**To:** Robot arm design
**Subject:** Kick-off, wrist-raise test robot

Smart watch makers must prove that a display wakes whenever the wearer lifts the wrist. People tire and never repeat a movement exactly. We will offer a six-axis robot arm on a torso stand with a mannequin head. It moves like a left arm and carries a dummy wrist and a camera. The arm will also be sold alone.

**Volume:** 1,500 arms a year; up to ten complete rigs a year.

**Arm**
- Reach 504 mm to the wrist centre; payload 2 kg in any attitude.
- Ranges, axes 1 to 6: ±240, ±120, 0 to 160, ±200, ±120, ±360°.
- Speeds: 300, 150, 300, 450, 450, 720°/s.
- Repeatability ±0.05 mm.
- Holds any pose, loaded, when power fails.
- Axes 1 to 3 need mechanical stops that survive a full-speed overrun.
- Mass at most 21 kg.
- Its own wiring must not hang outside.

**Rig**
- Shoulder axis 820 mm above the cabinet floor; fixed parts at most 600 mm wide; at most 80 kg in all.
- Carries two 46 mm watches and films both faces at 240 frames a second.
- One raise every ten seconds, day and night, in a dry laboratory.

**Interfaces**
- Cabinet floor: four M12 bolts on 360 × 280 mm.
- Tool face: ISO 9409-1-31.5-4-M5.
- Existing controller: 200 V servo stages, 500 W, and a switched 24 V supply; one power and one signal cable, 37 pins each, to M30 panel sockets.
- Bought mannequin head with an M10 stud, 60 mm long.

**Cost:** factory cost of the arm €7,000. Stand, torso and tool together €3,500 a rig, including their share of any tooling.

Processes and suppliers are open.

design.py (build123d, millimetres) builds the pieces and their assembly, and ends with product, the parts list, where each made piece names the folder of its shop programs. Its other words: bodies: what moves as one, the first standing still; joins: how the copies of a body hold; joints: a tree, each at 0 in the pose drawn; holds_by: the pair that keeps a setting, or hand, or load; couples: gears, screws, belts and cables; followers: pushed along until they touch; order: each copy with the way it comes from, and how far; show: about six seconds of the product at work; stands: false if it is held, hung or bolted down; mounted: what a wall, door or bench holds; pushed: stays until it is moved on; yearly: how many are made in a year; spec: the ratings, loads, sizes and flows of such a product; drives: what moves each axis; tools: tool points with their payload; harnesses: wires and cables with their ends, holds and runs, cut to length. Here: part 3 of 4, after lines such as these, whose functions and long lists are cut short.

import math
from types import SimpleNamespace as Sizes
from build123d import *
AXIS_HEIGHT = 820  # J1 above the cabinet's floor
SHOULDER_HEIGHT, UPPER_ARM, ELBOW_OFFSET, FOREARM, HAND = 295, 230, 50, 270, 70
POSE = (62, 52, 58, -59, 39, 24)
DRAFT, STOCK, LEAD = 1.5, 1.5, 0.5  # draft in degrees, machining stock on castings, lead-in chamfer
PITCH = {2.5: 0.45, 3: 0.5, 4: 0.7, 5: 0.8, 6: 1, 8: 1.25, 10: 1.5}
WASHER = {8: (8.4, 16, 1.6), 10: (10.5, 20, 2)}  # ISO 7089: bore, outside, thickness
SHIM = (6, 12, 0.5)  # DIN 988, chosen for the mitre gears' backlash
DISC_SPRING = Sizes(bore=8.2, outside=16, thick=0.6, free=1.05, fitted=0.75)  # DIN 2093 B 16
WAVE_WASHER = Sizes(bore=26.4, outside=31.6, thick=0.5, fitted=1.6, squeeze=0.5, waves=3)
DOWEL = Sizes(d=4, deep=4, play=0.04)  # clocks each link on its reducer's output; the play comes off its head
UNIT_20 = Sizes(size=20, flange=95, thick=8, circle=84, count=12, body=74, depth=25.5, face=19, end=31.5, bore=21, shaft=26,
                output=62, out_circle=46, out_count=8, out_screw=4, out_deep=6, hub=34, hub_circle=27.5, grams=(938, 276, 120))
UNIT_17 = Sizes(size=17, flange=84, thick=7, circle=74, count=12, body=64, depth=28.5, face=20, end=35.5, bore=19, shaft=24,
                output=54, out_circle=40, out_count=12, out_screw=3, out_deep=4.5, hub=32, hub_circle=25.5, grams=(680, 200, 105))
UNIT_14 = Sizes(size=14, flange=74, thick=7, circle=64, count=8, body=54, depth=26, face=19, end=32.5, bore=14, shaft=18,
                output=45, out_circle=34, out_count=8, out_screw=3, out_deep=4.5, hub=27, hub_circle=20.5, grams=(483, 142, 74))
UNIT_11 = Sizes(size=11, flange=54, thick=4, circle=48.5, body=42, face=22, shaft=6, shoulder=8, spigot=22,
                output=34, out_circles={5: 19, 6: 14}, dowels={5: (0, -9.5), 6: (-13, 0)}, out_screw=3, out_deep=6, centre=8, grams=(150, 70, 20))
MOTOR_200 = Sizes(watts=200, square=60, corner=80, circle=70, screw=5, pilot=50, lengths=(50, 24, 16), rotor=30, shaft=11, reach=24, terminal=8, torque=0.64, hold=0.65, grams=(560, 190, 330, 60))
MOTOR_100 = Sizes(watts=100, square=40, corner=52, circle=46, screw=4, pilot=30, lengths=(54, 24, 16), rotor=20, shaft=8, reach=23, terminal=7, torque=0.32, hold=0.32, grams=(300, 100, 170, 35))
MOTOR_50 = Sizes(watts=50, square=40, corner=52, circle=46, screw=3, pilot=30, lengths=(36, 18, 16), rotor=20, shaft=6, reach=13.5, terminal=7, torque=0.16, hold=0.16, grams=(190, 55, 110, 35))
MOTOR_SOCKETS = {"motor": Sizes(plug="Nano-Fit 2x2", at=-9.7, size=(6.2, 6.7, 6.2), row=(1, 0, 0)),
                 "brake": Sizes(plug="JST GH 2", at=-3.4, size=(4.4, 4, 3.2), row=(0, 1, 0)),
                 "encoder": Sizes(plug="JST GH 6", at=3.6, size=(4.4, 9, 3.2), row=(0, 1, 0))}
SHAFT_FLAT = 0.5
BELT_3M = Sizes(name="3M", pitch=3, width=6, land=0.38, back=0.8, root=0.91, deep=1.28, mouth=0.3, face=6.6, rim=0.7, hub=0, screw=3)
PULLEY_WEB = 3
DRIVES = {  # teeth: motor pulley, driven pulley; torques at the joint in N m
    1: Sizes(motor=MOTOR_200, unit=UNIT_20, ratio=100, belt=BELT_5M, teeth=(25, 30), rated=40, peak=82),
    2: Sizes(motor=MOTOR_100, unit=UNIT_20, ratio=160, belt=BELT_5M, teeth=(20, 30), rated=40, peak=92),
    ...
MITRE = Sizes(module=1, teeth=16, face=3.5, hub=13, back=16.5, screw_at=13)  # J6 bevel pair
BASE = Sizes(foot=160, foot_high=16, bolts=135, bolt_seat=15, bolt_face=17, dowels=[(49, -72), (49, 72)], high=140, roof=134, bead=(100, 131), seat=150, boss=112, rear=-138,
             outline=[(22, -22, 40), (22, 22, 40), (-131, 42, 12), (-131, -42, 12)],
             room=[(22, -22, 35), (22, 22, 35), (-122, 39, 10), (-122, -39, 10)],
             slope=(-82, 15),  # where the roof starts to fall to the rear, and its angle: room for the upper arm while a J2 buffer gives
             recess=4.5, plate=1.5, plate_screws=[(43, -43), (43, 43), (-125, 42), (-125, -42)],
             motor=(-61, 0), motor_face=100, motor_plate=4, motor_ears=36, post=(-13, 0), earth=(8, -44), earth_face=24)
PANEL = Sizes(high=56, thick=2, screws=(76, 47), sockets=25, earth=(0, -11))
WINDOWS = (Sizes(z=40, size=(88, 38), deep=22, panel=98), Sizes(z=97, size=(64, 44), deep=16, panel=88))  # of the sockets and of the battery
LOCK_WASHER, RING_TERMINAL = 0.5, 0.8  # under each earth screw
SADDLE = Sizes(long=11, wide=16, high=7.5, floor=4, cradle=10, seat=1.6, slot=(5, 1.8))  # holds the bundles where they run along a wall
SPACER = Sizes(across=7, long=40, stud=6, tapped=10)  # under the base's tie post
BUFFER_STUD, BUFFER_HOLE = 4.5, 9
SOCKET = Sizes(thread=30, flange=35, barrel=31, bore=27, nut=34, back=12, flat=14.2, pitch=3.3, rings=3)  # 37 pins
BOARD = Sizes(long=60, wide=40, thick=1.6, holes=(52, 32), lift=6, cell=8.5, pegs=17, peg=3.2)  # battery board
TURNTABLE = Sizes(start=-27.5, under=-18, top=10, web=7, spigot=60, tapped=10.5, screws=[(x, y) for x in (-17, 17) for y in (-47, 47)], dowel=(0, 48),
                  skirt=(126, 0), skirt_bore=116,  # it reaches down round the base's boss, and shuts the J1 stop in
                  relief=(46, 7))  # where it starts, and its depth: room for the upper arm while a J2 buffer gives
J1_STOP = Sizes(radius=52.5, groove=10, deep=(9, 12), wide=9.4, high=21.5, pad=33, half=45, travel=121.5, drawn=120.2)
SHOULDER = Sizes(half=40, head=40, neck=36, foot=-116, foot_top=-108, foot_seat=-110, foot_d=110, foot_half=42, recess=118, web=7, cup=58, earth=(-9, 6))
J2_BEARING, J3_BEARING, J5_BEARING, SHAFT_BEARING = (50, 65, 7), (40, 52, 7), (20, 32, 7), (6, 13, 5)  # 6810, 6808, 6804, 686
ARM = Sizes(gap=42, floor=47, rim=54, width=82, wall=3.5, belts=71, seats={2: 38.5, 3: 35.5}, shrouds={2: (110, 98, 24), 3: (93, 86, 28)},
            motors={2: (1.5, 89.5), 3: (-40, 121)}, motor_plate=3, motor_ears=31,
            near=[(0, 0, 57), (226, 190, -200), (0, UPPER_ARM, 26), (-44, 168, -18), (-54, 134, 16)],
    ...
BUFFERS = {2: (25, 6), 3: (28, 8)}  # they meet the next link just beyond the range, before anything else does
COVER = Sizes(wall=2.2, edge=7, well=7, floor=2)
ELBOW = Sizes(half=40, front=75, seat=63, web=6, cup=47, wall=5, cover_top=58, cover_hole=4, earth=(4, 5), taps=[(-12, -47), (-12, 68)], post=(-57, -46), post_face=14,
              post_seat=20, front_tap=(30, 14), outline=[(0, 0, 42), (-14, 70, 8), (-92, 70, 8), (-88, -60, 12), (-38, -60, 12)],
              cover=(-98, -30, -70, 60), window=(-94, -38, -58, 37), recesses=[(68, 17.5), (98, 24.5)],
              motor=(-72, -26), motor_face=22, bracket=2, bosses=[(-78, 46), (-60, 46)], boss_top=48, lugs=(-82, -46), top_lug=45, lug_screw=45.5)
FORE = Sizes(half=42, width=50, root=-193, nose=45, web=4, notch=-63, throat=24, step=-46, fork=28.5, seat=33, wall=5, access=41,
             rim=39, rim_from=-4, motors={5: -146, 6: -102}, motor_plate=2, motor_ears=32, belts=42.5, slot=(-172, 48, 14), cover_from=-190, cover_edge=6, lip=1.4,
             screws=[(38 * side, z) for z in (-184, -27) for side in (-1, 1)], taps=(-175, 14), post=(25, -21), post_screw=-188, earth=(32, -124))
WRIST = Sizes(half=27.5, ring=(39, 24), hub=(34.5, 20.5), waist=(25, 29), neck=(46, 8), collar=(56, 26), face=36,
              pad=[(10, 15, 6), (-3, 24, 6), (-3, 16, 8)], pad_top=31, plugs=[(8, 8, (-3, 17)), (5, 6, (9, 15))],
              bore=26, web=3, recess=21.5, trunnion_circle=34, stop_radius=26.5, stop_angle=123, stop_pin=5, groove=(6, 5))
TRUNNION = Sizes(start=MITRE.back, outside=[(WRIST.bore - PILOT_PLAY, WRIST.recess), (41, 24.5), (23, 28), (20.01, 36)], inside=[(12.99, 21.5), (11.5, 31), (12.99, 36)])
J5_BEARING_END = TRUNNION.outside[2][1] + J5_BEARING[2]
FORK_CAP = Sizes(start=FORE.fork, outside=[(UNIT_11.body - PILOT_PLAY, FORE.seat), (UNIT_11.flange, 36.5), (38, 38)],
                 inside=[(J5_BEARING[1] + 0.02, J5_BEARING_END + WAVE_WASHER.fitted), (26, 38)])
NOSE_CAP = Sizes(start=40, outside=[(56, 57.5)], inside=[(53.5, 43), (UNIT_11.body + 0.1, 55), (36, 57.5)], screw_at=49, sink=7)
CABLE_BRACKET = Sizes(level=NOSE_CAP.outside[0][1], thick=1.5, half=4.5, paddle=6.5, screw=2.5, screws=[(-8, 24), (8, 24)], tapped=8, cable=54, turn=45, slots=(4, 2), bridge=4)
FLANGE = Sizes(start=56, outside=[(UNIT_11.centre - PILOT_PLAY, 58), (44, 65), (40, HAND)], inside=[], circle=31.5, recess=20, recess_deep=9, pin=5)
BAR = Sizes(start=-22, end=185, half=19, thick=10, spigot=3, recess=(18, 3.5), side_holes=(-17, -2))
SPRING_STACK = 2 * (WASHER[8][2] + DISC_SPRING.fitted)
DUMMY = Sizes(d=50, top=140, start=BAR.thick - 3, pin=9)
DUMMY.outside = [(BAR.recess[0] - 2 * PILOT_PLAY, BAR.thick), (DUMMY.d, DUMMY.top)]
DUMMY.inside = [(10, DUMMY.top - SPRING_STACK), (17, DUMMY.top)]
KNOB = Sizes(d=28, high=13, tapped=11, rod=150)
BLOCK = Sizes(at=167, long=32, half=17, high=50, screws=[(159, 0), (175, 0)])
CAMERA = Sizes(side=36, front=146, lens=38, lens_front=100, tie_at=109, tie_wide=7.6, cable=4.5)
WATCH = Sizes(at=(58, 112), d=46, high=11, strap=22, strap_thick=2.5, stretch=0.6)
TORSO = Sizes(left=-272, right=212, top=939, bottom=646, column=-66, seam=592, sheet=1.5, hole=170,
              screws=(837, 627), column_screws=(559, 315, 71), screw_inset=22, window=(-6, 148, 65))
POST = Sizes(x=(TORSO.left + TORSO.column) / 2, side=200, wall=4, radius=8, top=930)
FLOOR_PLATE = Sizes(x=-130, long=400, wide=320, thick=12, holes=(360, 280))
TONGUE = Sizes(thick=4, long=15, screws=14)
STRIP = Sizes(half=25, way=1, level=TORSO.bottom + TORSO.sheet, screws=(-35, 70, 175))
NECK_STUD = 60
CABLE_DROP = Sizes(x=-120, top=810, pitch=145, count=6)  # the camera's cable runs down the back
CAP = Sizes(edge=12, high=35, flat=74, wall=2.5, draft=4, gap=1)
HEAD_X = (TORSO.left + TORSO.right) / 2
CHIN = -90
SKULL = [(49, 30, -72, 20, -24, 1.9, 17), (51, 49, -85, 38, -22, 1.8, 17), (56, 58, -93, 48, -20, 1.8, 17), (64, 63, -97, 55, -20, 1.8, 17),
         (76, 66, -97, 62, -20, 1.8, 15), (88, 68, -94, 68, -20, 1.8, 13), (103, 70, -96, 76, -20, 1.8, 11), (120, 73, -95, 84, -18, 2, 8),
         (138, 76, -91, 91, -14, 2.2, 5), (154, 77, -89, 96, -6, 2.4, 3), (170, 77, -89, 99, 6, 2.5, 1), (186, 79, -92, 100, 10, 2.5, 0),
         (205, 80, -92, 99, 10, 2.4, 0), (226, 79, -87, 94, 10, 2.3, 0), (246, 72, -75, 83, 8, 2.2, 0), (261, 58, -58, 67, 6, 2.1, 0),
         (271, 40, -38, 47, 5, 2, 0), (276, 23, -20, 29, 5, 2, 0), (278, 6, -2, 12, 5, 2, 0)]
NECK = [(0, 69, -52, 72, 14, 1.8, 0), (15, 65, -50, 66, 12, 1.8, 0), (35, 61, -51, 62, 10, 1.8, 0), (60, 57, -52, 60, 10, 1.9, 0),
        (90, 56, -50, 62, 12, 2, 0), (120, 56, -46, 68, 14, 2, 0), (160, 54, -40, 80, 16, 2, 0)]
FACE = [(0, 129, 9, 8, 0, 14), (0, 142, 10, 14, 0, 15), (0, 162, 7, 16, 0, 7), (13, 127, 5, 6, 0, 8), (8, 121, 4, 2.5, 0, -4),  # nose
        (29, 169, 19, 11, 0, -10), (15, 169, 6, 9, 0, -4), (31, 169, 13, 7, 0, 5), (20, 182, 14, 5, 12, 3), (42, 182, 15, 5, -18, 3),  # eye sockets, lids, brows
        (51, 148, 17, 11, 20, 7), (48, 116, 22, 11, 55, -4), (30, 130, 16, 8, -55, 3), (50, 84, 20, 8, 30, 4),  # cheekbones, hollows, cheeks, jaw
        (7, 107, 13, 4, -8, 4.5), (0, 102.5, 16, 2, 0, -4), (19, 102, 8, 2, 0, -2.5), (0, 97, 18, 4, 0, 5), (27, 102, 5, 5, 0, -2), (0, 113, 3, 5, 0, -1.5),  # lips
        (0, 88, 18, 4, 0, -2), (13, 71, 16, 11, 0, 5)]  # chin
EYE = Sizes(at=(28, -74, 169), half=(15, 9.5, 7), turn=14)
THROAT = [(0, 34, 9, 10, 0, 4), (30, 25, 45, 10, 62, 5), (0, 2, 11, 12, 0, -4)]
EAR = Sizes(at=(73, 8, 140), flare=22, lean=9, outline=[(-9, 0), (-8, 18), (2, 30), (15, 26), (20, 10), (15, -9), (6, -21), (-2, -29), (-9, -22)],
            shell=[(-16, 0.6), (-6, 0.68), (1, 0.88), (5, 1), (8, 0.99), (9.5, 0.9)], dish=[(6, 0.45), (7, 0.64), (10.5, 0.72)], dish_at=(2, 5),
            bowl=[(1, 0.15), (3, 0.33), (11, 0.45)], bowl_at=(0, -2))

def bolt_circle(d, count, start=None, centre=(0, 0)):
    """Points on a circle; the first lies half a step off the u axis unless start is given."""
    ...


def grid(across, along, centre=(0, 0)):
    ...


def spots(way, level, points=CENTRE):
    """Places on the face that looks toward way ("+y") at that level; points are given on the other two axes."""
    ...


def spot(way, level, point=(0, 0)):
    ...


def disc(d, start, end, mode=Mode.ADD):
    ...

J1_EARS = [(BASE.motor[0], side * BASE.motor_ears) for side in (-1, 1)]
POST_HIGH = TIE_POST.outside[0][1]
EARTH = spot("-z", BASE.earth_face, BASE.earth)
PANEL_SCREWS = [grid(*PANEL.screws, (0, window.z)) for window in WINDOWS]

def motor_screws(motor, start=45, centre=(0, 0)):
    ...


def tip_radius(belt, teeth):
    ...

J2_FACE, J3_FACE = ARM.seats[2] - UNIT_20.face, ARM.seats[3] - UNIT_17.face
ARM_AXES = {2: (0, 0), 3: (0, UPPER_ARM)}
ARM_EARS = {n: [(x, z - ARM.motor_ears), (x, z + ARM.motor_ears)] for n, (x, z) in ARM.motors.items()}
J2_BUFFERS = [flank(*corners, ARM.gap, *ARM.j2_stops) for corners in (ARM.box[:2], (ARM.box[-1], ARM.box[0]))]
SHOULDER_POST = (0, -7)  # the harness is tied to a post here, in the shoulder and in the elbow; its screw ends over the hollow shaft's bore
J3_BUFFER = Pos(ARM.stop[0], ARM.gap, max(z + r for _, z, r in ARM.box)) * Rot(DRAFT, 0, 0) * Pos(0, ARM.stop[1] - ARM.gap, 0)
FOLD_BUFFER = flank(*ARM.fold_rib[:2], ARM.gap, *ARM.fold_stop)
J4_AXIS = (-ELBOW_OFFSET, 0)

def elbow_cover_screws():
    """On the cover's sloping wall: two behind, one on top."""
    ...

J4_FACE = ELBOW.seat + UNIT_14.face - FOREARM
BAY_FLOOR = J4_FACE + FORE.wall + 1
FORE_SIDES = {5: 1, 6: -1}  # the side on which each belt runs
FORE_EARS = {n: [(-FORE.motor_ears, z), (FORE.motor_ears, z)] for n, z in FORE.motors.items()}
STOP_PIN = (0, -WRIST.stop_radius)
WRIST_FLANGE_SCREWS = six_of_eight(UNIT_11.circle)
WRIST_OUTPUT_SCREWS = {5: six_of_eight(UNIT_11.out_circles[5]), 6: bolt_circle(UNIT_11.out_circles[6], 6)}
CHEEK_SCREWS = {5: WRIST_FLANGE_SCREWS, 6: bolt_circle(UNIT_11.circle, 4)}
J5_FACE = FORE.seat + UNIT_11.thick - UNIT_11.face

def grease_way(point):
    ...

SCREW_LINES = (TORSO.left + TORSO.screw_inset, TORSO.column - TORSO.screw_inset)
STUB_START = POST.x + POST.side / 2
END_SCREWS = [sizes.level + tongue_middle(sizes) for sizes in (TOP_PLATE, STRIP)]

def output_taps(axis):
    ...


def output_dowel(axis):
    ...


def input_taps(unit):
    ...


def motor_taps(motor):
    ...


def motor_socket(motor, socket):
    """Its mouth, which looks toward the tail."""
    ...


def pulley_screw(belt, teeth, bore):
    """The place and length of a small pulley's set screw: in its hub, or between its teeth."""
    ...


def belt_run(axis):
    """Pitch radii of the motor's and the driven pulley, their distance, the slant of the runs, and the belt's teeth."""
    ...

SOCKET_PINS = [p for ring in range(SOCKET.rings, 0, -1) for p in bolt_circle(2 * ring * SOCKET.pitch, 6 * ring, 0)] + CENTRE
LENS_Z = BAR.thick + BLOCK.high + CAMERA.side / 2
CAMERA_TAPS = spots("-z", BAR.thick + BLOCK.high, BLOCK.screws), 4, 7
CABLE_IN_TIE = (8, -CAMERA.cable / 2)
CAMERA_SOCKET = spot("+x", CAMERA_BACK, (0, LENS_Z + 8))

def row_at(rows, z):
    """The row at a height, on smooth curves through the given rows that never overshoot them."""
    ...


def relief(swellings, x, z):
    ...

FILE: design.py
def sculpted(rows, swellings, levels, count):
    """A loft through that many levels, each a spline of count points that lie close together in front."""
    sections = []
    for level in range(levels + 1):
        part = level / levels - 0.7 * math.sin(math.tau * level / levels) / math.tau * math.cos(math.pi * level / levels) ** 8  # closer at both ends
        z, half, front, back, widest, full, rise = row_at(rows, rows[0][0] + (rows[-1][0] - rows[0][0]) * part)
        points = []
        for k in range(count):
            share = 2 * k / count - 1
            turn = math.pi * (0.4 * share + 0.6 * share ** 3)
            across, ahead = math.sin(turn), math.cos(turn)
            reach = (abs(across) ** full + ahead ** full) ** (-1 / full) if ahead > 0 else 1
            x, y = half * across * reach, widest - ahead * reach * (widest - front if ahead > 0 else back - widest)
            height = z + (y - CHIN) * math.tan(math.radians(rise))
            y -= relief(swellings, x, height) * min(max(3 * ahead, 0), 1)
            points.append((x, y, z + (y - CHIN) * math.tan(math.radians(rise))))
        sections.append(Wire([Edge.make_spline(points, periodic=True, parameters=list(range(count + 1)))]))
    return Solid.make_loft(sections)


def ear_body(layers, middle=(0, 0)):
    with BuildPart() as body:
        for out, share in layers:
            with BuildSketch(Plane.YZ.offset(out)):
                with BuildLine():
                    Spline(*[(middle[0] + share * u, middle[1] + share * v) for u, v in EAR.outline], periodic=True)
                make_face()
        loft()
    return body.part


def make_mannequin_head():
    with BuildPart() as ear:
        add(ear_body(EAR.shell))
        add(ear_body(EAR.dish, EAR.dish_at), mode=Mode.SUBTRACT)
        add(ear_body(EAR.bowl, EAR.bowl_at), mode=Mode.SUBTRACT)
    eye = scale(Rot(0, 90, 0) * Rot(0, 0, 90) * Solid.make_sphere(1), EYE.half, about=(0, 0, 0))
    left = [Pos(EAR.at) * Rot(0, EAR.lean, -EAR.flare) * ear.part, Pos(EYE.at) * Rot(0, 0, EYE.turn) * eye]
    right = [part.mirror(Plane.YZ) for part in left]
    with BuildPart() as head:
        add(sculpted(SKULL, FACE, 84, 64))
        add(sculpted(NECK, THROAT, 16, 28))
        add(left + right)
        disc(10, -NECK_STUD, 0)
    return head.part



B = Location(Plane((0, 0, AXIS_HEIGHT), (0, -1, 0), (1, 0, 0)))  # base: its connector box looks to the rear
S = B * Rot(0, 0, POSE[0]) * Pos(0, 0, SHOULDER_HEIGHT)
U = S * Rot(0, POSE[1], 0)
E = U * Pos(0, 0, UPPER_ARM) * Rot(0, POSE[2], 0)
F = E * Pos(-ELBOW_OFFSET, 0, 0) * Rot(0, 0, POSE[3]) * Pos(0, 0, FOREARM)
W = F * Rot(0, POSE[4], 0)
T = W * Pos(0, 0, HAND) * Rot(0, 0, POSE[5])
LINKS = ["stand", "shoulder", "upper arm", "elbow", "forearm", "wrist", "flange"]
FLIP = Rot(180, 0, 0)


def at(frame, *point):
    return [round(v, 4) for v in (frame * Pos(*point or (0, 0, 0))).position]


def toward(frame, *way):
    return [round(v, 7) for v in ((frame * Pos(*way or (0, 0, 1))).position - frame.position).normalized()]


# ---------------------------------------------------------------- parts list, in the order of assembly

PIECES, PLACES, BODIES, JOINS, ORDER, COUPLES, SPINDLES = {}, {}, {link: [] for link in LINKS}, [], [], [], []
MOTORS = {}  # axis: stator, rotor, place
WHITE, WHITE_PLASTIC, PANEL_WHITE = "#e4e0d8 paint", "#e4e0d8 plastic", "#e6ded8 paint"
CAST, ALLOY, STEEL, SHEET = "aluminium A356", "aluminium 6061-T6", "mild steel S235", "steel DC01"
NUT_M4 = "Nut M4", "ISO4032 M4"


def made(name, material, finish):
    PIECES[name] = {"folder": name.lower().replace(" ", "_"), "material": material, "finish": finish}
    return name


def bought(name, sold_as, material=None, finish=None, grams=None, **more):
    PIECES[name] = {k: v for k, v in dict(bought=sold_as, material=material, finish=finish, grams=grams, **more).items() if v}
    return name


def threads(places, d, depth, male=False, pitch=None):
    return [{"male": male, "d": d, "pitch": pitch or PITCH[d], "from": at(p), "to": at(p, 0, 0, -depth)} for p in places]


def copy(piece, body, place):
    PLACES.setdefault(piece, []).append(place)
    name = f"{piece}-{len(PLACES[piece])}"
    BODIES.setdefault(body, []).append(name)
    return name


def put(names, way=None, travel=150):
    ORDER.append({"put": names, "from": way, "travel": travel} if way else {"put": names})
    return names


def thread_in(names, frame, *moves):
    """Put in by several moves, which are given from its place outward."""
    ORDER.append({"put": names, "path": [[round(v, 4) for v in (frame * Pos(*move)).position - frame.position] for move in moves]})


def fit(piece, body, place, way=None, travel=150, join=None):
    """One copy, put in from that way; join: the copy that it is joined to, and how."""
    name, = put([copy(piece, body, place)], way, travel)
    if join:
        JOINS.append([name, *join])
    return name


def build_aside(name, first):
    ORDER[first:] = [{"group": name, "steps": ORDER[first:]}]
    return ["@" + name]


def group(name, first, way, travel=150):
    """The steps from the first on are built aside, and put in as one."""
    put(build_aside(name, first), way, travel)


def screw(kind, d, length, body, frame, places, lock="thread lock"):
    """Screws that shake are locked; those of the moulded covers by a nylon patch, since the adhesive cracks PC-ABS."""
    piece = bought(f"{kind} screw M{d}x{length}" + (f" with {lock}" if lock else ""), f"{dict(Cap='ISO4762', Button='ISO7380', Set='ISO4026')[kind]} M{d}x{length}")
    return put([copy(piece, body, frame * p) for p in places], toward(frame * places[0]), length + 4)


def pins(d, length, body, frame, places, into):
    for place in places:
        fit(bought(f"Pin {d}x{length}", f"ISO2338 {d}x{length}"), body, frame * place, toward(frame * place), 40, (into, "press"))


TIE_POSTS = {}  # the harnesses' holds, and their copies


def tie_post(name, body, place):
    TIE_POSTS[name] = fit(made("Tie post", ALLOY, "aluminium"), body, place, toward(place), 60)
    screw("Cap", 4, 25, body, place, spots("+z", POST_HIGH))


def tie_saddle(name, body, place):
    TIE_POSTS[name] = fit(bought("Tie saddle", "cable tie saddle for an M4 screw", "PA6", "white plastic", 0.8), body, place, toward(place), 60)
    screw("Button", 4, 8, body, place, spots("+z", SADDLE.seat))


def buffer(axis, place):
    sold_as = "urethane buffer {} x {}, 90 Shore A, stud M4".format(*BUFFERS[axis])
    piece = bought(f"J{axis} buffer", sold_as, "rubber", "black rubber", 3, threads=threads([Pos()], 4, BUFFER_STUD, True))
    return fit(piece, "upper arm", place, toward(place), 20)


# The connector panel has an earth stud, and each link that motor wires pass an earth screw; the ring terminal under it points along x
PANELS = [B * spot("-x", BASE.rear, (0, window.z)) for window in WINDOWS]
SOCKETS = {name: PANELS[0] * Pos(side * PANEL.sockets, 0, PANEL.thick) for name, side in (("Power", -1), ("Signal", 1))}
EARTHS = {"panel": PANELS[0] * spot("-z", 0, PANEL.earth) * Rot(0, 0, -90),
          "stand": B * EARTH * Rot(0, 0, 180), "shoulder": S * spot("-y", J2_FACE - SHOULDER.web, SHOULDER.earth),
          "upper arm": U * spot("-y", -ARM.rim, ARM.earth) * Rot(0, 0, 55), "elbow": E * spot("-y", J3_FACE - ELBOW.web, ELBOW.earth) * Rot(0, 0, 180),
          "forearm": F * spot("-y", -FORE.seat, FORE.earth) * Rot(0, 0, -90)}
EARTH_WASHERS = {}


def earth_washer(name, body=None):
    piece = bought("Earth lock washer", "serrated lock washer M4", "spring steel", "zinc steel", 0.1)
    EARTH_WASHERS[name] = fit(piece, body or name, EARTHS[name], toward(EARTHS[name]), 60)


def earth_screw(name, piece=("Earth screw", "ISO7380 M4x8"), body=None):
    """It follows the harness, and goes through its ring terminal."""
    fit(bought(*piece), body or name, EARTHS[name] * Pos(0, 0, LOCK_WASHER + RING_TERMINAL), toward(EARTHS[name]), 15)


def bearing(name, sizes, outer_body, inner_body, place, way, into, pressed=0):
    """Its outer ring (0) or its inner ring (1) is pressed, and the other slides."""
    sold_as = "ball bearing {} x {} x {}, sealed".format(*sizes)
    grams = (sizes[1] ** 2 - sizes[0] ** 2) * sizes[2] / 235
    rings = [copy(bought(f"{name} {ring} ring", sold_as, "bearing steel", "ground steel", round(share * grams, 1)), body, place)
             for ring, body, share in (("outer", outer_body, 0.72), ("inner", inner_body, 0.28))]
    JOINS.append([rings[pressed], into, "press"])
    put(rings, way, 40)


def spindle(name, on, place):
    SPINDLES.append({"name": name, "type": "hinge", "on": on, "moves": name, "at": at(place), "axis": toward(place)})
    return name


def reducer(axis, on, drives, place, output, way, clocked=0.0):
    """The unit, with a dowel in its output, which stands as the driven link does. The dowel is pressed on the bench, before the unit goes in."""
    drive, first = DRIVES[axis], len(ORDER)
    unit, hollow = drive.unit, drive.unit is not UNIT_11
    sold_as = f"strain wave reducer, {'hollow ' * hollow}unit {unit.size}, {drive.ratio} to 1, {drive.rated} N m, with crossed roller bearing"
    parts = (("housing", on, place, "grey steel", None), ("output", drives, output, "bright steel", threads(*output_taps(axis))),
             ("wave generator", spindle(f"J{axis} input", on, place), place * Rot(0, 0, clocked), "bright steel", hollow and threads(*input_taps(unit))))
    names = [copy(bought(f"J{axis} reducer {part}", sold_as, "alloy steel", finish, grams, threads=taps), body, where)
             for (part, body, where, finish, taps), grams in zip(parts, unit.grams)]
    COUPLES.append({"follows": f"J{axis} input", "drive": f"J{axis}", "ratio": drive.ratio * (1 if axis in (3, 5) else -1), "between": [names[2], names[1]], "unit": True})
    put([names[1], names[0], names[2]])
    hole = output_dowel(axis)
    across = Rot(0, 0, math.degrees(math.atan2(hole.position.Y, hole.position.X)) + 90)  # the pilot centres the link, and the dowel only clocks it
    dowel = bought("Diamond dowel", f"diamond locating pin {DOWEL.d} m6 x {2 * DOWEL.deep}, head {DOWEL.d - DOWEL.play}, hardened", "steel", "ground steel", 0.7)
    fit(dowel, drives, output * hole * Pos(0, 0, -DOWEL.deep) * across, toward(output), 40, (names[1], "press"))
    if way:
        group(f"J{axis} reducer", first, way)


def reducer_pulley(axis, place):
    unit = DRIVES[axis].unit
    place *= spot("-z", -unit.end)
    name = fit(made(f"Reducer pulley {unit.size}", ALLOY, "aluminium"), f"J{axis} input", place, toward(place))
    screw("Cap", 3, 8, f"J{axis} input", place, spots("+z", PULLEY_WEB, bolt_circle(unit.hub_circle, 6)))
    return name


def small_pulley(belt, teeth, bore, body, place, flanges="flanged"):
    where, length = pulley_screw(belt, teeth, bore)
    piece = bought(f"Pulley {belt.name} {teeth} teeth bore {bore}" + f" {flanges}" * (flanges != "flanged"),
                   f"timing pulley HTD {belt.name}, {teeth} teeth, {belt.width} mm belt, bore {bore}, {flanges}",
                   "aluminium 6061", "aluminium", round(tip_radius(belt, teeth) ** 2 * belt.face / 95), threads=threads([where * Pos(0, 0, 1)], belt.screw, length + 0.5))
    name = fit(piece, body, place, toward(place), 40)
    screw("Set", belt.screw, length, body, place, [where])
    return name


def heading(place, target):
    """The angle, about a place's z, at which another place lies."""
    x, y, _ = (place.inverse() * target).position
    return math.degrees(math.atan2(y, x))


def motor(axis, on, place, driven, way=None):
    m = DRIVES[axis].motor
    sold_as = f"AC servo motor {m.watts} W 200 V, {m.torque} N m, 6000 rpm, with 24 V brake {m.hold} N m and absolute encoder"
    rotor = place * Rot(0, 0, heading(place, driven))
    parts = (("stator", on, place, "dark grey paint", threads(*motor_taps(m))), ("rotor", spindle(f"J{axis} rotor", on, place), rotor, "bright steel", None),
             ("brake", on, place, "grey steel", None), ("encoder", on, place, "black plastic", None))
    names = put([copy(bought(f"Motor {m.watts} W {part}", sold_as, "steel", finish, grams, threads=taps), body, where)
                 for (part, body, where, finish, taps), grams in zip(parts, m.grams)], way)
    MOTORS[axis] = Sizes(stator=names[0], rotor=names[1], place=place, shaft=rotor)


def motor_pulley(axis, height):
    drive, m = DRIVES[axis], MOTORS[axis]
    m.belt = m.shaft * Pos(0, 0, height)
    m.pulley = small_pulley(drive.belt, drive.teeth[0], drive.motor.shaft, f"J{axis} rotor", m.belt, "one flange" if axis == 4 else "flanged")


def belt_copy(axis, on, driven, joint=None):
    belt, teeth = DRIVES[axis].belt, belt_run(axis)[-1]
    piece = bought(f"J{axis} belt", f"timing belt HTD {belt.name}, {belt.width} wide, endless, {teeth * belt.pitch} long", "rubber", "black rubber",
                   round(teeth * belt.pitch ** 2 * belt.width / 1300))
    name = copy(piece, on, MOTORS[axis].belt)
    COUPLES.append({"follows": f"J{axis} rotor", "drive": joint or f"J{axis} input", "between": [MOTORS[axis].pulley, driven], "belt": name})
    return name


def timing_belt(*drive):
    ORDER.append({"put": [belt_copy(*drive)], "in_place": "threaded"})  # it is hooked over the motor's pulley first; no flange bars its way onto the other


def mitre_gear(body, place):
    where = spot("+x", UNIT_11.shaft / 2 - SHAFT_FLAT + 4, (0, MITRE.screw_at))
    piece = bought("Mitre gear", "mitre gear module 1, 16 teeth, bore 6, hardened", "case-hardening steel 16MnCr5", "blackened steel", 8, threads=threads([where], 3, 3.5))
    name = fit(piece, body, place, toward(place, 0, 0, -1), 30)
    screw("Set", 3, 4, body, place, [where])
    return name


def build_base():
    fit(made("Base", CAST, WHITE), "stand", B)
    unit = B * spot("+z", BASE.seat)
    reducer(1, "stand", "shoulder", unit, unit * Rot(0, 0, POSE[0]), toward(B))
    screw("Cap", 3, 16, "stand", unit, spots("+z", UNIT_20.thick, bolt_circle(UNIT_20.circle, UNIT_20.count)))
    driven = reducer_pulley(1, unit)
    first, place = len(ORDER), B * spot("+z", BASE.motor_face, BASE.motor)
    motor(1, "stand", place, unit)
    fit(made("J1 motor plate", STEEL, "zinc steel"), "stand", place, toward(B))
    screw("Cap", 5, 12, "stand", place, spots("+z", BASE.motor_plate, motor_screws(MOTOR_200)))
    motor_pulley(1, 18)
    group("J1 motor", first, toward(B, 0, 0, -1))
    screw("Cap", 6, 14, "stand", B, spots("-z", BASE.motor_face, J1_EARS))
    timing_belt(1, "stand", driven)
    place, ends = B * spot("-z", BASE.motor_face, BASE.post), threads([Pos()], 4, SPACER.stud, True) + threads([Pos(0, 0, SPACER.long)], 4, SPACER.tapped)
    fit(bought("Post spacer", f"hexagon standoff M4 x {SPACER.long} + {SPACER.stud}, male-female", "brass", "nickel", 14, threads=ends), "stand", place, toward(place), 60)
    tie_post("base", "stand", place * Pos(0, 0, SPACER.long))
    s, first = J1_STOP, len(ORDER)
    stop = unit * Rot(0, 0, s.drawn) * Pos(0, 0, s.high / 2 - s.deep[0])
    pad = fit(made("J1 buffer", "rubber", "black rubber"), "J1 stop", stop * Rot(0, 0, -s.pad))
    for place in (stop * side * Rot(0, 0, s.pad) for side in (Pos(), FLIP)):
        fit(made("J1 stop block", "steel C45", "blackened steel"), "J1 stop", place, toward(place, 0, 1, 0), 20, (pad, "glue"))
    group("J1 stop", first, toward(B), 30)


def build_shoulder():
    place = S * Pos(0, 0, SHOULDER.foot - TURNTABLE.top)
    fit(made("J1 cable tube", "acetal (POM)", "white plastic"), "shoulder", place, toward(S))
    fit(made("Turntable", ALLOY, "aluminium"), "shoulder", place, toward(S))
    screw("Cap", 4, 12, "shoulder", place, spots("+z", TURNTABLE.web, bolt_circle(UNIT_20.out_circle, UNIT_20.out_count)))
    pins(DOWEL.d, 12, "shoulder", place, [spot("+z", TURNTABLE.top - TURNTABLE.web, TURNTABLE.dowel)], "Turntable-1")
    fit(made("Shoulder", CAST, WHITE), "shoulder", S, toward(S))
    screw("Cap", 5, 14, "shoulder", S, spots("+z", SHOULDER.foot_seat, TURNTABLE.screws))

def build_upper_arm():
    a, first, near, far = ARM, len(ORDER), toward(U, 0, -1, 0), toward(U, 0, 1, 0)
    fit(made("Upper arm", CAST, WHITE), "upper arm", U)
    for n, drives, frame in ((2, "shoulder", S), (3, "elbow", E)):
        unit, sizes = U * spot("-y", a.seats[n], ARM_AXES[n]), DRIVES[n].unit
        plate = U * spot("-y", a.rim + a.motor_plate, a.motors[n])
        place = U * spot("+y", a.rim, a.motors[n]) * Rot(0, 0, -90 * (n == 2))
        reducer(n, "upper arm", drives, unit, frame * spot("-y", a.seats[n]), near, heading(unit, place))
        screw("Cap", 3, 16, "upper arm", unit, spots("+z", sizes.thick, bolt_circle(sizes.circle, sizes.count)))
        driven = reducer_pulley(n, unit * Rot(0, 0, heading(unit, place)))
        fit(made("Arm motor plate", STEEL, "zinc steel"), "upper arm", plate, far)
        screw("Cap", 4, 10, "upper arm", U, spots("+y", a.rim + a.motor_plate, ARM_EARS[n]))
        motor(n, "upper arm", place, unit, near)
        screw("Cap", 4, 10, "upper arm", plate, spots("-z", 0, motor_screws(MOTOR_100)))
        motor_pulley(n, a.belts - a.rim - 0.5)
        timing_belt(n, "upper arm", driven)
    for place in J2_BUFFERS:
        buffer(2, U * place)
    for place in (J3_BUFFER, FOLD_BUFFER):
        buffer(3, U * place)
    plate = bought("Serial plate", "blank adhesive plate {} x {}".format(*SERIAL_PLATE.size), "PET", "grey plastic", 0.2)
    fit(plate, "upper arm", U * spot("-y", a.gap, SERIAL_PLATE.at), near, 20, ("Upper arm-1", "glue"))
    group("upper arm", first, far, 200)
    screw("Cap", 4, 12, "shoulder", S, spots("-y", J2_FACE - SHOULDER.web, bolt_circle(UNIT_20.out_circle, UNIT_20.out_count)))
    tie_post("shoulder", "shoulder", S * spot("-y", J2_FACE - SHOULDER.web, SHOULDER_POST))


def wire_base():
    """The base's harnesses are soldered to the panel's sockets on the bench. They go in ahead of it, plugs first, and up J1 into the open shoulder."""
    rear, first = toward(B, -1, 0, 0), len(ORDER)
    panel = fit(made("Connector panel", SHEET, "zinc steel"), "stand", PANELS[0])  # unpainted, so that it earths the sockets' shells
    fit(bought("Earth stud", "STUD M4x10"), "stand", EARTHS["panel"] * Pos(0, 0, -PANEL.thick), rear, 20, (panel, "press"))
    for name, place in SOCKETS.items():
        sold_as = f"circular panel socket M{SOCKET.thread}, {len(SOCKET_PINS)} pins, {dict(Power='250 V 5 A', Signal='60 V 2 A, other key')[name]}"
        fit(bought(f"{name} socket", sold_as, "zinc", "nickel", 60, threads=threads([Pos()], SOCKET.thread, SOCKET.back, True, 1)), "stand", place, rear)
        fit(bought("Socket nut", f"slotted ring nut M{SOCKET.thread} x 1", "brass", "nickel", 7, threads=threads([Pos(0, 0, 4)], SOCKET.thread, 4, pitch=1)),
            "stand", place * Pos(0, 0, -PANEL.thick) * FLIP, toward(B, 1, 0, 0), 30)
    earth_washer("panel", "stand")
    earth_screw("panel", NUT_M4, "stand")
    group("connector panel", first, rear)
    screw("Button", 3, 8, "stand", B, spots("-x", BASE.rear - PANEL.thick, PANEL_SCREWS[0]), lock=None)
    for name in ("stand", "shoulder"):
        earth_washer(name)
        earth_screw(name)


def build_elbow():
    e, near = ELBOW, toward(E, 0, -1, 0)
    fit(made("Elbow", CAST, WHITE), "elbow", E, near)
    screw("Cap", 3, 10, "elbow", E, spots("-y", J3_FACE - e.web, bolt_circle(UNIT_17.out_circle, UNIT_17.out_count)))
    tie_post("elbow", "elbow", E * spot("-y", J3_FACE - e.web, SHOULDER_POST))
    tie_saddle("elbow rear", "elbow", E * spot("-y", e.post_face, e.post))
    first, unit = len(ORDER), E * spot("+z", e.seat, J4_AXIS)
    place = E * spot("+z", e.motor_face, e.motor) * Rot(0, 0, -90)  # its sockets stand out of the window
    reducer(4, "elbow", "forearm", unit, unit * Rot(0, 0, POSE[3]), None, heading(unit, place))
    driven = reducer_pulley(4, unit * Rot(0, 0, heading(unit, place)))
    group("J4 reducer", first, toward(E))
    screw("Cap", 3, 12, "elbow", unit, spots("+z", UNIT_14.thick, bolt_circle(UNIT_14.circle, UNIT_14.count)))
    first = len(ORDER)
    motor(4, "elbow", place, unit)
    fit(made("J4 motor bracket", SHEET, "zinc steel"), "elbow", E * Pos(0, 0, e.motor_face), toward(E))
    screw("Button", 3, 8, "elbow", E, spots("+z", e.motor_face + e.bracket, motor_screws(MOTOR_50, 135, e.motor)))
    motor_pulley(4, 9.2)
    # The belt goes through the open window onto the reducer's pulley. The arm's harnesses are threaded through it and tied while the window is free;
    # then the motor follows low, and is raised into the loop
    j4_motor = build_aside("J4 motor", first)
    thread_in([belt_copy(4, "elbow", driven)], E, (0, 0, -10.5), (0, -3, 0), (-8, 0, 0), (0, -80, 0))
    bolt_forearm_on()
    for name in ("elbow", "forearm"):
        earth_washer(name)
        earth_screw(name)
    thread_in(j4_motor, E, (0, 0, -7.5), (0, -80, 0))
    screw("Button", 4, 8, "elbow", E, spots("-y", -e.boss_top - e.bracket, e.bosses))


def close_upper_arm():
    """The side plate goes on over the harnesses' free plugs, and carries both joints a second time."""
    near = toward(U, 0, -1, 0)
    for n, sizes, body, frame, into in ((2, J2_BEARING, "shoulder", S, "Shoulder-1"), (3, J3_BEARING, "elbow", E, "Elbow-1")):
        bearing(f"J{n} support bearing", sizes, body, "upper arm", frame * spot("+y", -SHOULDER.half), near, into)
    fit(made("Side plate", CAST, WHITE), "upper arm", U, near)
    screw("Cap", 5, 20, "upper arm", U, spots("-y", -ARM.rim, ARM.screws))
    for name, place in zip(("arm low", "arm high"), spots("-y", -ARM.rim, ARM.posts)):
        tie_saddle(name, "upper arm", U * place)
    earth_washer("upper arm")
    earth_screw("upper arm")


def bolt_forearm_on():
    f, near = FORE, toward(F, 0, -1, 0)
    fit(made("J4 cable tube", "acetal (POM)", "white plastic"), "forearm", F * Pos(0, 0, J4_FACE), toward(F))
    first, post = len(ORDER), F * spot("+z", BAY_FLOOR, f.post)
    fit(made("Forearm", CAST, WHITE), "forearm", F)
    TIE_POSTS["forearm"] = fit("Tie post", "forearm", post, near, 50)
    fit(bought(*NUT_M4), "forearm", post * Pos(0, 0, POST_HIGH), near, 50)
    screw("Cap", 4, 30, "forearm", F, [spot("-z", f.post_screw, f.post)])
    group("forearm", first, toward(F))
    screw("Cap", 3, 8, "forearm", F, spots("+z", J4_FACE + f.web, bolt_circle(UNIT_14.out_circle, UNIT_14.out_count)))


def wrist_motor(axis, driven, joint=None):
    """The belt is hung on the motor's flanged pulley and goes in with it, sideways onto the driven pulley, which has no outer flange."""
    f, side, first = FORE, FORE_SIDES[axis], len(ORDER)
    way = "+y" if side > 0 else "-y"
    place = F * spot(way, side * f.seat, (0, f.motors[axis]))
    motor(axis, "forearm", place, F)
    fit(made("Wrist motor plate", STEEL, "zinc steel"), "forearm", place, toward(place))
    screw("Button", 3, 8, "forearm", place, spots("+z", f.motor_plate, bolt_circle(MOTOR_50.circle, 4)))
    motor_pulley(axis, f.belts - f.seat)
    timing_belt(axis, "forearm", driven, joint)
    group(f"J{axis} motor", first, toward(place))
    screw("Button", 3, 8, "forearm", F, spots(way, side * (f.seat + f.motor_plate), FORE_EARS[axis]))


def build_forearm():
    f, far, forearm = FORE, toward(F, 0, 1, 0), "Forearm-1"
    fit(bought("Hole plug", "hole plug 41", "PA6", "#cfc6b8 plastic", 4), "forearm", F * Pos(0, 0, f.notch), toward(F), join=(forearm, "snap"))
    fit(made("Wrist housing", CAST, WHITE), "wrist", W, toward(F))
    for d, length, point in WRIST.plugs:
        screw("Set", d, length, "wrist", W * Pos(-1, 0, 0), grease_way(point))
    pins(WRIST.stop_pin, 10, "forearm", F, spots("+y", f.seat - 10, [STOP_PIN]), forearm)
    unit = F * spot("-y", f.seat + UNIT_11.thick)
    reducer(5, "forearm", "wrist", unit, W * spot("-y", f.seat + UNIT_11.thick), far, 90)
    screw("Cap", 2.5, 8, "forearm", unit, spots("-z", 0, WRIST_FLANGE_SCREWS))
    screw("Cap", 3, 8, "wrist", W, spots("-y", J5_FACE - WRIST.web, WRIST_OUTPUT_SCREWS[5]))
    wrist_motor(5, small_pulley(BELT_3M, DRIVES[5].teeth[1], UNIT_11.shaft, "J5 input", F * spot("+y", f.belts) * Rot(0, 0, -90), "one flange"))


def build_wrist():
    first, near, across = len(ORDER), toward(F, 0, -1, 0), W * spot("-y", 0)
    shaft, body = F * spot("-y", 0) * Rot(0, 0, 90), spindle("J6 cross shaft", "wrist", across * Pos(0, 0, 26))
    trunnion = fit(made("Trunnion", "steel C45", "blackened steel"), "wrist", across)
    for level, way in ((TRUNNION.start, toward(F, 0, 1, 0)), (TRUNNION.inside[1][1], near)):
        bearing("Cross shaft bearing", SHAFT_BEARING, "wrist", body, across * Pos(0, 0, level), way, trunnion)
    fit(made("Cross shaft", "steel C45", "blackened steel"), body, shaft, near)
    driver = mitre_gear(body, shaft)
    group("J6 cross shaft", first, near)
    screw("Cap", 2.5, 8, "wrist", across, spots("+z", TRUNNION.outside[1][1], bolt_circle(WRIST.trunnion_circle, 4)))
    place = F * spot("-y", 0)
    bearing("J5 support bearing", J5_BEARING, "forearm", "wrist", place * Pos(0, 0, J5_BEARING_END - J5_BEARING[2]), near, trunnion, pressed=1)
    washer = bought("Wave washer", "wave spring washer for bearings, 31.6 x 26.4 x 0.5, 55 N", "spring steel", "bright steel", 0.9, flexible=True)
    fit(washer, "forearm", place * Pos(0, 0, J5_BEARING_END + WAVE_WASHER.fitted / 2), near, 30)
    fit(made("Fork cap", ALLOY, "aluminium"), "forearm", place, near)
    screw("Cap", 2.5, 8, "forearm", place, spots("+z", FORK_CAP.outside[1][1], CHEEK_SCREWS[6]))
    driven = small_pulley(BELT_3M, DRIVES[6].teeth[1], UNIT_11.shaft, body, shaft * Pos(0, 0, FORE.belts), "one flange")
    first, unit = len(ORDER), W * Pos(0, 0, WRIST.face)
    clocked = 180 / MITRE.teeth - POSE[4]  # a tooth stands in a gap
    reducer(6, "wrist", "flange", unit, unit * Rot(0, 0, POSE[5]), None, clocked)
    fit(bought("Mitre shim", "shim ring {} x {} x {}, steel, DIN 988".format(*SHIM), "steel", "bright steel", 0.3), "J6 input", W * Pos(0, 0, MITRE.back), toward(W, 0, 0, -1), 30)
    # J5 rolls one mitre gear on the other, which turns J6 by a fiftieth of its angle; the controller makes up for it
    COUPLES.append({"follows": body, "drive": "J6 input", "ratio": -1, "between": [driver, mitre_gear("J6 input", W * Rot(0, 0, clocked))]})
    group("J6 reducer", first, toward(W))
    screw("Cap", 2.5, 10, "wrist", unit, spots("+z", UNIT_11.thick, WRIST_FLANGE_SCREWS))
    wrist_motor(6, driven, body)
    fit(made("Nose cap", ALLOY, WHITE), "wrist", W, toward(W))
    screw("Set", 3, 6, "wrist", W, spots("+x", UNIT_11.body / 2 + 6, [(0, NOSE_CAP.screw_at)]))
    bracket = W * Pos(0, 0, CABLE_BRACKET.level)
    fit(made("Cable bracket", SHEET, "zinc steel"), "wrist", bracket, toward(W), 40)
    screw("Cap", CABLE_BRACKET.screw, 8, "wrist", bracket, spots("+z", CABLE_BRACKET.thick, CABLE_BRACKET.screws))
    first = len(ORDER)  # the tool's pin is pressed while the flange lies on the anvil
    flange = fit(made("Tool flange", "steel C45", "blackened steel"), "flange", T * Pos(0, 0, -HAND))
    pins(FLANGE.pin, 24, "flange", T, spots("+z", -6, [(FLANGE.circle / 2, 0)]), flange)
    group("tool flange", first, toward(T))
    screw("Cap", 3, 8, "flange", T, spots("+z", -FLANGE.recess_deep, WRIST_OUTPUT_SCREWS[6]))


BOARD_PLACE = PANELS[1] * Pos(0, 0, -BOARD.lift) * FLIP
LABELS = ((-77, 46), (-13, 80))  # blank rating plates on the forearm: middle, length
SERIAL_PLATE = Sizes(at=(-62, 172), size=(24, 12))  # on the inner face of the upper arm


def close_arm():
    rear, first = toward(B, -1, 0, 0), len(ORDER)
    lid = fit(made("Battery lid", SHEET, WHITE), "stand", PANELS[1])
    for place in spots("-z", PANEL.thick, grid(*BOARD.holes)):
        fit(bought("Standoff", "STANDOFF M3x8"), "stand", PANELS[1] * place, rear, 20, (lid, "press"))
    fit(made("Battery board", "FR4", "green"), "stand", BOARD_PLACE, toward(BOARD_PLACE))
    screw("Button", 3, 8, "stand", BOARD_PLACE, spots("+z", BOARD.thick, grid(*BOARD.holes)), lock=None)
    group("battery lid", first, rear)
    screw("Button", 3, 8, "stand", B, spots("-x", BASE.rear - PANEL.thick, PANEL_SCREWS[1]), lock=None)
    fit(made("Bottom plate", SHEET, "zinc steel"), "stand", B * Pos(0, 0, BASE.recess - BASE.plate), toward(B, 0, 0, -1))
    screw("Button", 4, 8, "stand", B, spots("-z", BASE.recess - BASE.plate, BASE.plate_screws), lock=None)
    fit(made("Elbow cover", "PC-ABS", WHITE_PLASTIC), "elbow", E, toward(E, 0, -1, 0))
    for place in elbow_cover_screws():
        screw("Button", 3, 8, "elbow", E, [place], "nylon patch")
    for name, way, side, points in (("Belt cover", "+y", 1, ARM.far_screws), ("Harness cover", "-y", -1, ARM.near_screws)):
        fit(made(name, "PC-ABS", WHITE_PLASTIC), "upper arm", U, toward(U, 0, side, 0))
        screw("Cap", 3, 8, "upper arm", U, spots(way, side * (ARM.rim + COVER.floor), points), "nylon patch")
    inserts = (bought("Slot blank", "oval blanking plug 48 x 14", "PA6", "black plastic", 3), bought("Hand socket", "snap-in panel socket, 6 pins, 24 V", "PA6", "black plastic", 7))
    for frame, insert in zip((F, F * Rot(0, 0, 180)), inserts):
        first, out = len(ORDER), toward(frame, 0, 1, 0)
        cover = fit(made("Forearm cover", "PC-ABS", WHITE_PLASTIC), "forearm", frame)
        fit(insert, "forearm", frame * spot("+y", FORE.width, (0, FORE.slot[0])), out, 20, (cover, "snap"))
        group(insert.lower(), first, out)
        screw("Button", 3, 8, "forearm", frame, spots("+y", FORE.half + COVER.floor, FORE.screws), "nylon patch")
    for z, long in LABELS:
        fit(bought(f"Rating plate {long}", f"blank adhesive plate {long} x 42", "PET", "white plastic", 1), "forearm", F * spot("-y", -FORE.width, (0, z)), out, 20, (cover, "glue"))


def build_stand():
    first, up, half = len(ORDER), [0, 0, 1], POST.side / 2
    floor = fit(made("Floor plate", STEEL, PANEL_WHITE), "stand", Pos(FLOOR_PLATE.x, 0, 0))
    post = fit(made("Post", STEEL, PANEL_WHITE), "stand", Pos(POST.x, 0, FLOOR_PLATE.thick), up, join=(floor, "weld"))
    stub = fit(made("Stub", STEEL, PANEL_WHITE), "stand", B * Pos(0, 0, STUB_START), [1, 0, 0], 300, (post, "weld"))
    plate = fit(made("Mounting plate", STEEL, PANEL_WHITE), "stand", B, [1, 0, 0], join=(stub, "weld"))
    top = fit(made("Top plate", STEEL, PANEL_WHITE), "stand", Pos(0, 0, POST.top), up, join=(post, "weld"))
    fit(made("Neck boss", STEEL, PANEL_WHITE), "stand", Pos(HEAD_X, 0, POST.top + TONGUE.thick), up, join=(top, "weld"))
    fit(made("Joining strip", STEEL, PANEL_WHITE), "stand", Pos(0, 0, STRIP.level), [1, 0, 0], join=(post, "weld"))
    pins(6, 20, "stand", B, spots("+z", -12, BASE.dowels[:1]), plate)
    # A sliding fit: it is turned square to the round pin, and set with retaining compound
    fit(bought("Diamond pin", "diamond locating pin 6 f7 x 20, hardened", "steel", "ground steel", 4), "stand", B * spot("+z", -12, BASE.dowels[1]), toward(B), 40, (plate, "glue"))
    group("stand", first, [-1, 0, 0])  # it is the arm that is lifted onto the pins of the bolted-down stand
    put([copy(bought("Washer M8", "ISO7089 M8"), "stand", B * p) for p in spots("+z", BASE.bolt_seat, grid(BASE.bolts, BASE.bolts))], toward(B), 170)
    screw("Cap", 8, 30, "stand", B, spots("+z", BASE.bolt_seat + WASHER[8][2], grid(BASE.bolts, BASE.bolts)))
    fit(made("Shoulder cap", "ABS", "black plastic"), "stand", Pos(HEAD_X, 0, TORSO.top), up)
    head = bought("Mannequin head", f"hollow mannequin head with neck stud M10 x {NECK_STUD}", "glass-fibre resin", "#b4b8bf paint", 900,
                  threads=threads([Pos()], 10, NECK_STUD, True))
    fit(head, "stand", Pos(HEAD_X, 0, TORSO.top + CAP.high), up)
    for piece, below in ((bought("Washer M10", "ISO7089 M10"), 0), (bought("Lock nut M10", "ISO7040 M10"), WASHER[10][2])):
        ORDER.append({"put": [copy(piece, "stand", spot("-z", POST.top - below, (HEAD_X, 0)))], "path": [[0, 0, -18], [0, -200, 0]]})
    for way, side, name in (("-y", -1, "Torso front"), ("+y", 1, "Torso back")):
        fit(made("Column panel", SHEET, PANEL_WHITE), "stand", Pos(POST.x, 0, 0) * Rot(0, 0, 90 - 90 * side) * spot("-y", half + TORSO.sheet), [0, side, 0], 200)
        fit(made(name, SHEET, PANEL_WHITE), "stand", spot("-y", side * half + TORSO.sheet * (side > 0)), [0, side, 0], 200)
        for places in (spots(way, side * (half + TORSO.sheet), [(x, z) for x in SCREW_LINES for z in TORSO.screws + TORSO.column_screws]),
                       spots("-z", TORSO.bottom, [(x, side * TONGUE.screws) for x in STRIP.screws]),
                       spots("+x", TORSO.right, [(side * TONGUE.screws, z) for z in END_SCREWS])):
            screw("Button", 4, 6, "stand", Pos(), places, lock=None)


TIE_MOUNTS = {  # of the camera's cable: body, what it sticks on, place
    "bar": ("flange", "Tool bar-1", T * spot("-z", 0, (142, CABLE_IN_TIE[0]))),
    "forearm": ("forearm", "Forearm-1", F * Pos(-FORE.nose, 0, 0) * Rot(0, 0, DRAFT) * spot("-x", 0, (-32, -90)) * Rot(0, 0, 90)),
    "upper arm": ("upper arm", "Belt cover-1", U * spot("+y", ARM.width, (-18, 18)) * Rot(0, 0, 32)),
    **{f"stand {k}": ("stand", "Torso back-1" if z > TORSO.seam else "Column panel-2", spot("+y", POST.side / 2 + TORSO.sheet, (CABLE_DROP.x, z)) * Rot(0, 0, 90))
       for k in range(CABLE_DROP.count) for z in [CABLE_DROP.top - k * CABLE_DROP.pitch]}}


def build_tool():
    out, first = toward(T), len(ORDER)
    bar = fit(made("Tool bar", ALLOY, "aluminium"), "flange", T)
    fit(made("Camera block", ALLOY, "aluminium"), "flange", T * Pos(0, 0, BAR.thick), out)
    mount = spot("-x", CAMERA.front, (0, LENS_Z))
    camera = fit(bought("Camera", "USB 3 camera, C mount, 1/1.8 inch sensor, 240 frames a second, 5 V 3 W", "aluminium", "black paint", 90,
                        threads=threads(*CAMERA_TAPS) + threads([mount], 25.4, 5, pitch=0.794)), "flange", T, out)
    screw("Cap", 4, 65, "flange", T, spots("-z", 0, BLOCK.screws))
    # The lens takes in 75 degrees along the dummy wrist, which holds both watch faces
    fit(bought("Lens", "C mount lens 3.5 mm", "aluminium", "black paint", 70, threads=threads([Pos()], 25.4, 4, True, 0.794)), "flange", T * mount, toward(T * mount), 30)
    fit(bought("Camera plug", "USB 3 micro-B plug, moulded on its cable", "PVC", "black plastic", 8), "flange", T * CAMERA_SOCKET, toward(T * CAMERA_SOCKET), 30, (camera, "press"))
    group("camera", first, out)
    screw("Cap", 5, 12, "flange", T, spots("+z", BAR.thick - 5.5, bolt_circle(FLANGE.circle, 4)))
    for piece, how in ((bought("Lens tie", "cable tie 7.6 x 300", "PA6", "white plastic", 3, flexible=True), "tied"),
                       (bought("Lens tape", "foam tape 8 x 3", "foam", "#cfae55 plastic", 1), "wound")):
        ORDER.append({"put": [copy(piece, "flange", T * spot("+x", CAMERA.tie_at))], "in_place": how})
    JOINS.extend([["Lens tie-1", bar, "tie"], ["Lens tape-1", "Lens tie-1", "glue"]])
    rod = bought("Wrist rod", f"threaded rod M8 x {KNOB.rod}, with a locking patch at each end", "steel", "zinc steel", 47, threads=threads([FLIP], 8, KNOB.rod, True))
    fit(rod, "flange", T * Pos(0, 0, -BAR.spigot), out, 20)
    fit(made("Dummy wrist", "acetal (POM)", "#c9a53c plastic"), "flange", T, out, 160)
    spring = bought("Disc spring", "disc spring DIN 2093 B, 16 x 8.2 x 0.6, 410 N", "spring steel 51CrV4", "blackened steel", 0.7, flexible=True)
    middle = T * Pos(0, 0, DUMMY.top - SPRING_STACK / 2)
    above = Pos(0, 0, DISC_SPRING.fitted)
    for piece, place in (("Washer M8", FLIP * above), (spring, FLIP), (spring, Pos()), ("Washer M8", above)):
        fit(piece, "flange", middle * place, out, 20)
    knob = bought("Wrist knob", f"lobed knob {KNOB.d}, M8 threaded bush", "PA6", "black plastic", 14, threads=threads([FLIP], 8, KNOB.tapped))
    fit(knob, "flange", T * Pos(0, 0, DUMMY.top), out, 20)
    for z in WATCH.at:
        back, sold_as = T * spot("+x", DUMMY.d / 2 + WATCH.strap_thick, (0, z)) * Rot(0, 0, 90), "smart watch 46 with strap"
        put([copy(bought("Watch strap", sold_as, "silicone", "black rubber", 18, prop=True), "flange", T * Pos(0, 0, z)),
             copy(bought("Watch", sold_as, "stainless steel", "#2c2c2e paint", 38, prop=True), "flange", back),
             copy(bought("Watch glass", sold_as, "glass", "#9a86c8 plastic", 3, prop=True), "flange", back)], out)
    for body, on, place in TIE_MOUNTS.values():
        fit(bought("Tie mount", "adhesive cable tie mount 14 x 14", "PA6", "white plastic", 1), body, place, toward(place), 20, (on, "glue"))


for build in (build_base, build_shoulder, build_upper_arm, wire_base, build_elbow, close_upper_arm, build_forearm, build_wrist, close_arm, build_stand, build_tool):
    build()


# ---------------------------------------------------------------- wiring
# The controller stands in a cabinet of its own, with six servo stages, the 24 V and 5 V supplies and the safety circuit.
# Its stop button, door switch and enabling switch cut the servo stages and the brake rail, so that the brakes close.
# Power socket, pins 10 to 18, 25 to 30 and 34 to 36: U, V, W of J1 to J6 from their servo stages, 200 V, 1.4 A for J1 and 0.8 A for the others,
# three times that at peak; their plugs are latched, and bear 6 A a pin.
# Power socket, pins 2 to 8, 20 to 23 and 32: 24 V and 0 V of the brakes of J1 to J6, 0.3 A each, fused at 1 A; each is released by itself, by plugs of its own.
# Power socket, pins 24, 31, 33 and 37: earth of the connector panel, the base, the moving links and the J1 motor. With the empty places 1, 9 and 19
# they stand between the brakes and the phases, which lie 4.7 apart. The links' earth runs from screw to screw, and parts only with the phases' own plug pair;
# each motor takes its own from a screw, and a ring's barrel takes up to 1.5 mm2 of wires in one crimp.
# Signal socket, pins 1 to 12: a screened twisted pair from each encoder to its servo stage.
# Signal socket, pins 13 to 15: 5 V 0.4 A, 0 V and the cell's voltage, to the battery board, which feeds each encoder by wires of its own.
# Signal socket, pins 16 to 21: 24 V 0.5 A, 0 V and four inputs, to the hand socket.
# Signal socket, pins 22 to 27: the screens of the six pairs, each to its encoder's case; the controller earths them. Each solder cup has a shrink sleeve.
# The base's harnesses serve J1 to J3, and the arm's J4 to J6 and the hand socket. They part under the harness cover, so that each can be tested
# by itself and the side plate lifts off over their plugs. Every plug passes the tubes and journals on its way.
# The camera takes 5 V 0.6 A from the test PC by its own cable, outside the arm.

POWER_WIRE, SIGNAL_WIRE = "PTFE flex 600 V", "PTFE flex"
# Two fine-stranded AWG30 cores of 0.55, twisted, under a spiral screen, which bears torsion, and a PTFE jacket; pins: of the pair and the screen in each plug
DATA_CABLE = Sizes(kind="1x2x0.05 screened twisted pair, PTFE torsion robot cable", d=1.5, pins=(4, 5, 6))
POWER_PINS = Sizes(phases=[*range(10, 19), *range(25, 31), *range(34, 37)], brakes=[*range(2, 9), 23, 22, 21, 20, 32], earths=[31, 37, 33, 24])
INNER_AXES, OUTER_AXES = (1, 2, 3), (4, 5, 6)
# The base's and the arm's harnesses meet in a row of latched plug pairs, between the two ties under the harness cover: housing, and place across
PARTING = Sizes(y=-69, z=106, power=("phases", "brakes"), signal=("data4", "data5", "data6", "inputs"),
                pairs={"phases": ("Nano-Fit 2x5", -35), "brakes": ("Nano-Fit 2x3", -24), "data4": ("Micro-Fit 2x3", -12), "data5": ("Micro-Fit 2x3", -1),
                       "data6": ("Micro-Fit 2x3", 17), "inputs": ("Micro-Fit 2x4", 28)})
PANEL_ON, FOREARM_ON, SIDE_PLATE_ON = "@connector panel", EARTH_WASHERS["elbow"], EARTH_WASHERS["upper arm"]  # the steps after which the fitter wires
PLUGGED_AFTER = {1: PANEL_ON, 2: SIDE_PLATE_ON, 3: SIDE_PLATE_ON, **{n: f"@J{n} motor" for n in OUTER_AXES}}


def led(frame, *points):
    return [at(frame, *p) for p in points]


def hold(frame, point, along, tie=None):
    return {"at": at(frame, *point), "along": toward(frame, *along), **({"tie": tie} if tie else {})}


def plug(on, by, place, row=(0, 1, 0), **more):
    return {"on": on, "by": by, "at": at(place), "out": toward(place), "row": toward(place, *row), **more}


def tied(step, **holds):
    """Holds on the tie posts and saddles of the same names, closed after that step."""
    return {name: {**hold(*where, TIE_POSTS[name]), "after": step} for key, where in holds.items() for name in [key.replace("_", " ")]}


def covered(cover, runs):
    return [{"via": run, "cover": cover} for run in runs]


def panel_end(name):
    back = SOCKETS[name] * Pos(0, 0, -SOCKET.back) * FLIP
    return {"panel": plug(f"{name} socket-1", "solder", back, pins={str(k + 1): at(back, *p) for k, p in enumerate(SOCKET_PINS)})}


def motor_ends(axes, *kinds):
    return {f"{kind}{n}": plug(MOTORS[n].stator, socket.plug, MOTORS[n].place * motor_socket(DRIVES[n].motor, socket), socket.row,
                               keyed=f"sleeve marked J{n}", after=PLUGGED_AFTER[n]) for n in axes for kind in kinds for socket in [MOTOR_SOCKETS[kind]]}


def ring_ends(*names):
    return {f"{name} earth": plug(EARTH_WASHERS[name], "ring M4", EARTHS[name] * spot("+x", 0, (0, LOCK_WASHER)), after=EARTH_WASHERS[name]) for name in names}


def parting_ends(names, way, other):
    """One half of each plug pair: the base's (way -1) or the arm's (1)."""
    return {name: {"body": "upper arm", "by": by, "at": at(U, x, PARTING.y, PARTING.z), "out": toward(U, 0, 0, way), "row": toward(U, 0, 1, 0), "mates": f"{other}.{name}",
                   "keyed": f"sleeve marked {name}", "after": SIDE_PLATE_ON} for name in names for by, x in [PARTING.pairs[name]]}


def motor_forks(axes):
    """Behind each motor the brake's two wires leave the phases: the breakouts, and the runs from them."""
    holds = {f"fork{n}": hold(MOTORS[n].place * motor_socket(DRIVES[n].motor, MOTOR_SOCKETS["motor"]), (0, -3, 20), (0, 0, 1)) for n in axes}
    return holds, [[f"fork{n}", length, f"{kind}{n}"] for n in axes for kind, length in (("motor", 14), ("brake", 18))]


def power_wires(n, source, target):
    """The phases and the brake of one axis; source and target each give three pins for the one and two for the other."""
    nets = [(f"{phase}{n}", colour, 1.4 if n == 1 else 0.8) for phase, colour in zip("UVW", ("red", "white", "black"))]
    nets += [(f"BRAKE{n}+", "orange", 0.3), (f"BRAKE{n}-", "blue", 0.3)]
    return [[net, a, b, f"AWG26 {POWER_WIRE} {colour}", amps] for (net, colour, amps), a, b in zip(nets, source(n), target(n))]


def socket_pins(n):
    return [f"panel.{pin}" for pin in POWER_PINS.phases[3 * n - 3:3 * n] + POWER_PINS.brakes[2 * n - 2:2 * n]]


def parting_pins(n):
    k = OUTER_AXES.index(n)
    return [f"phases.{3 * k + i}" for i in (1, 2, 3)] + [f"brakes.{2 * k + i}" for i in (1, 2)]


def motor_pins(n):
    return [f"motor{n}.{i}" for i in (1, 2, 3)] + [f"brake{n}.{i}" for i in (1, 2)]
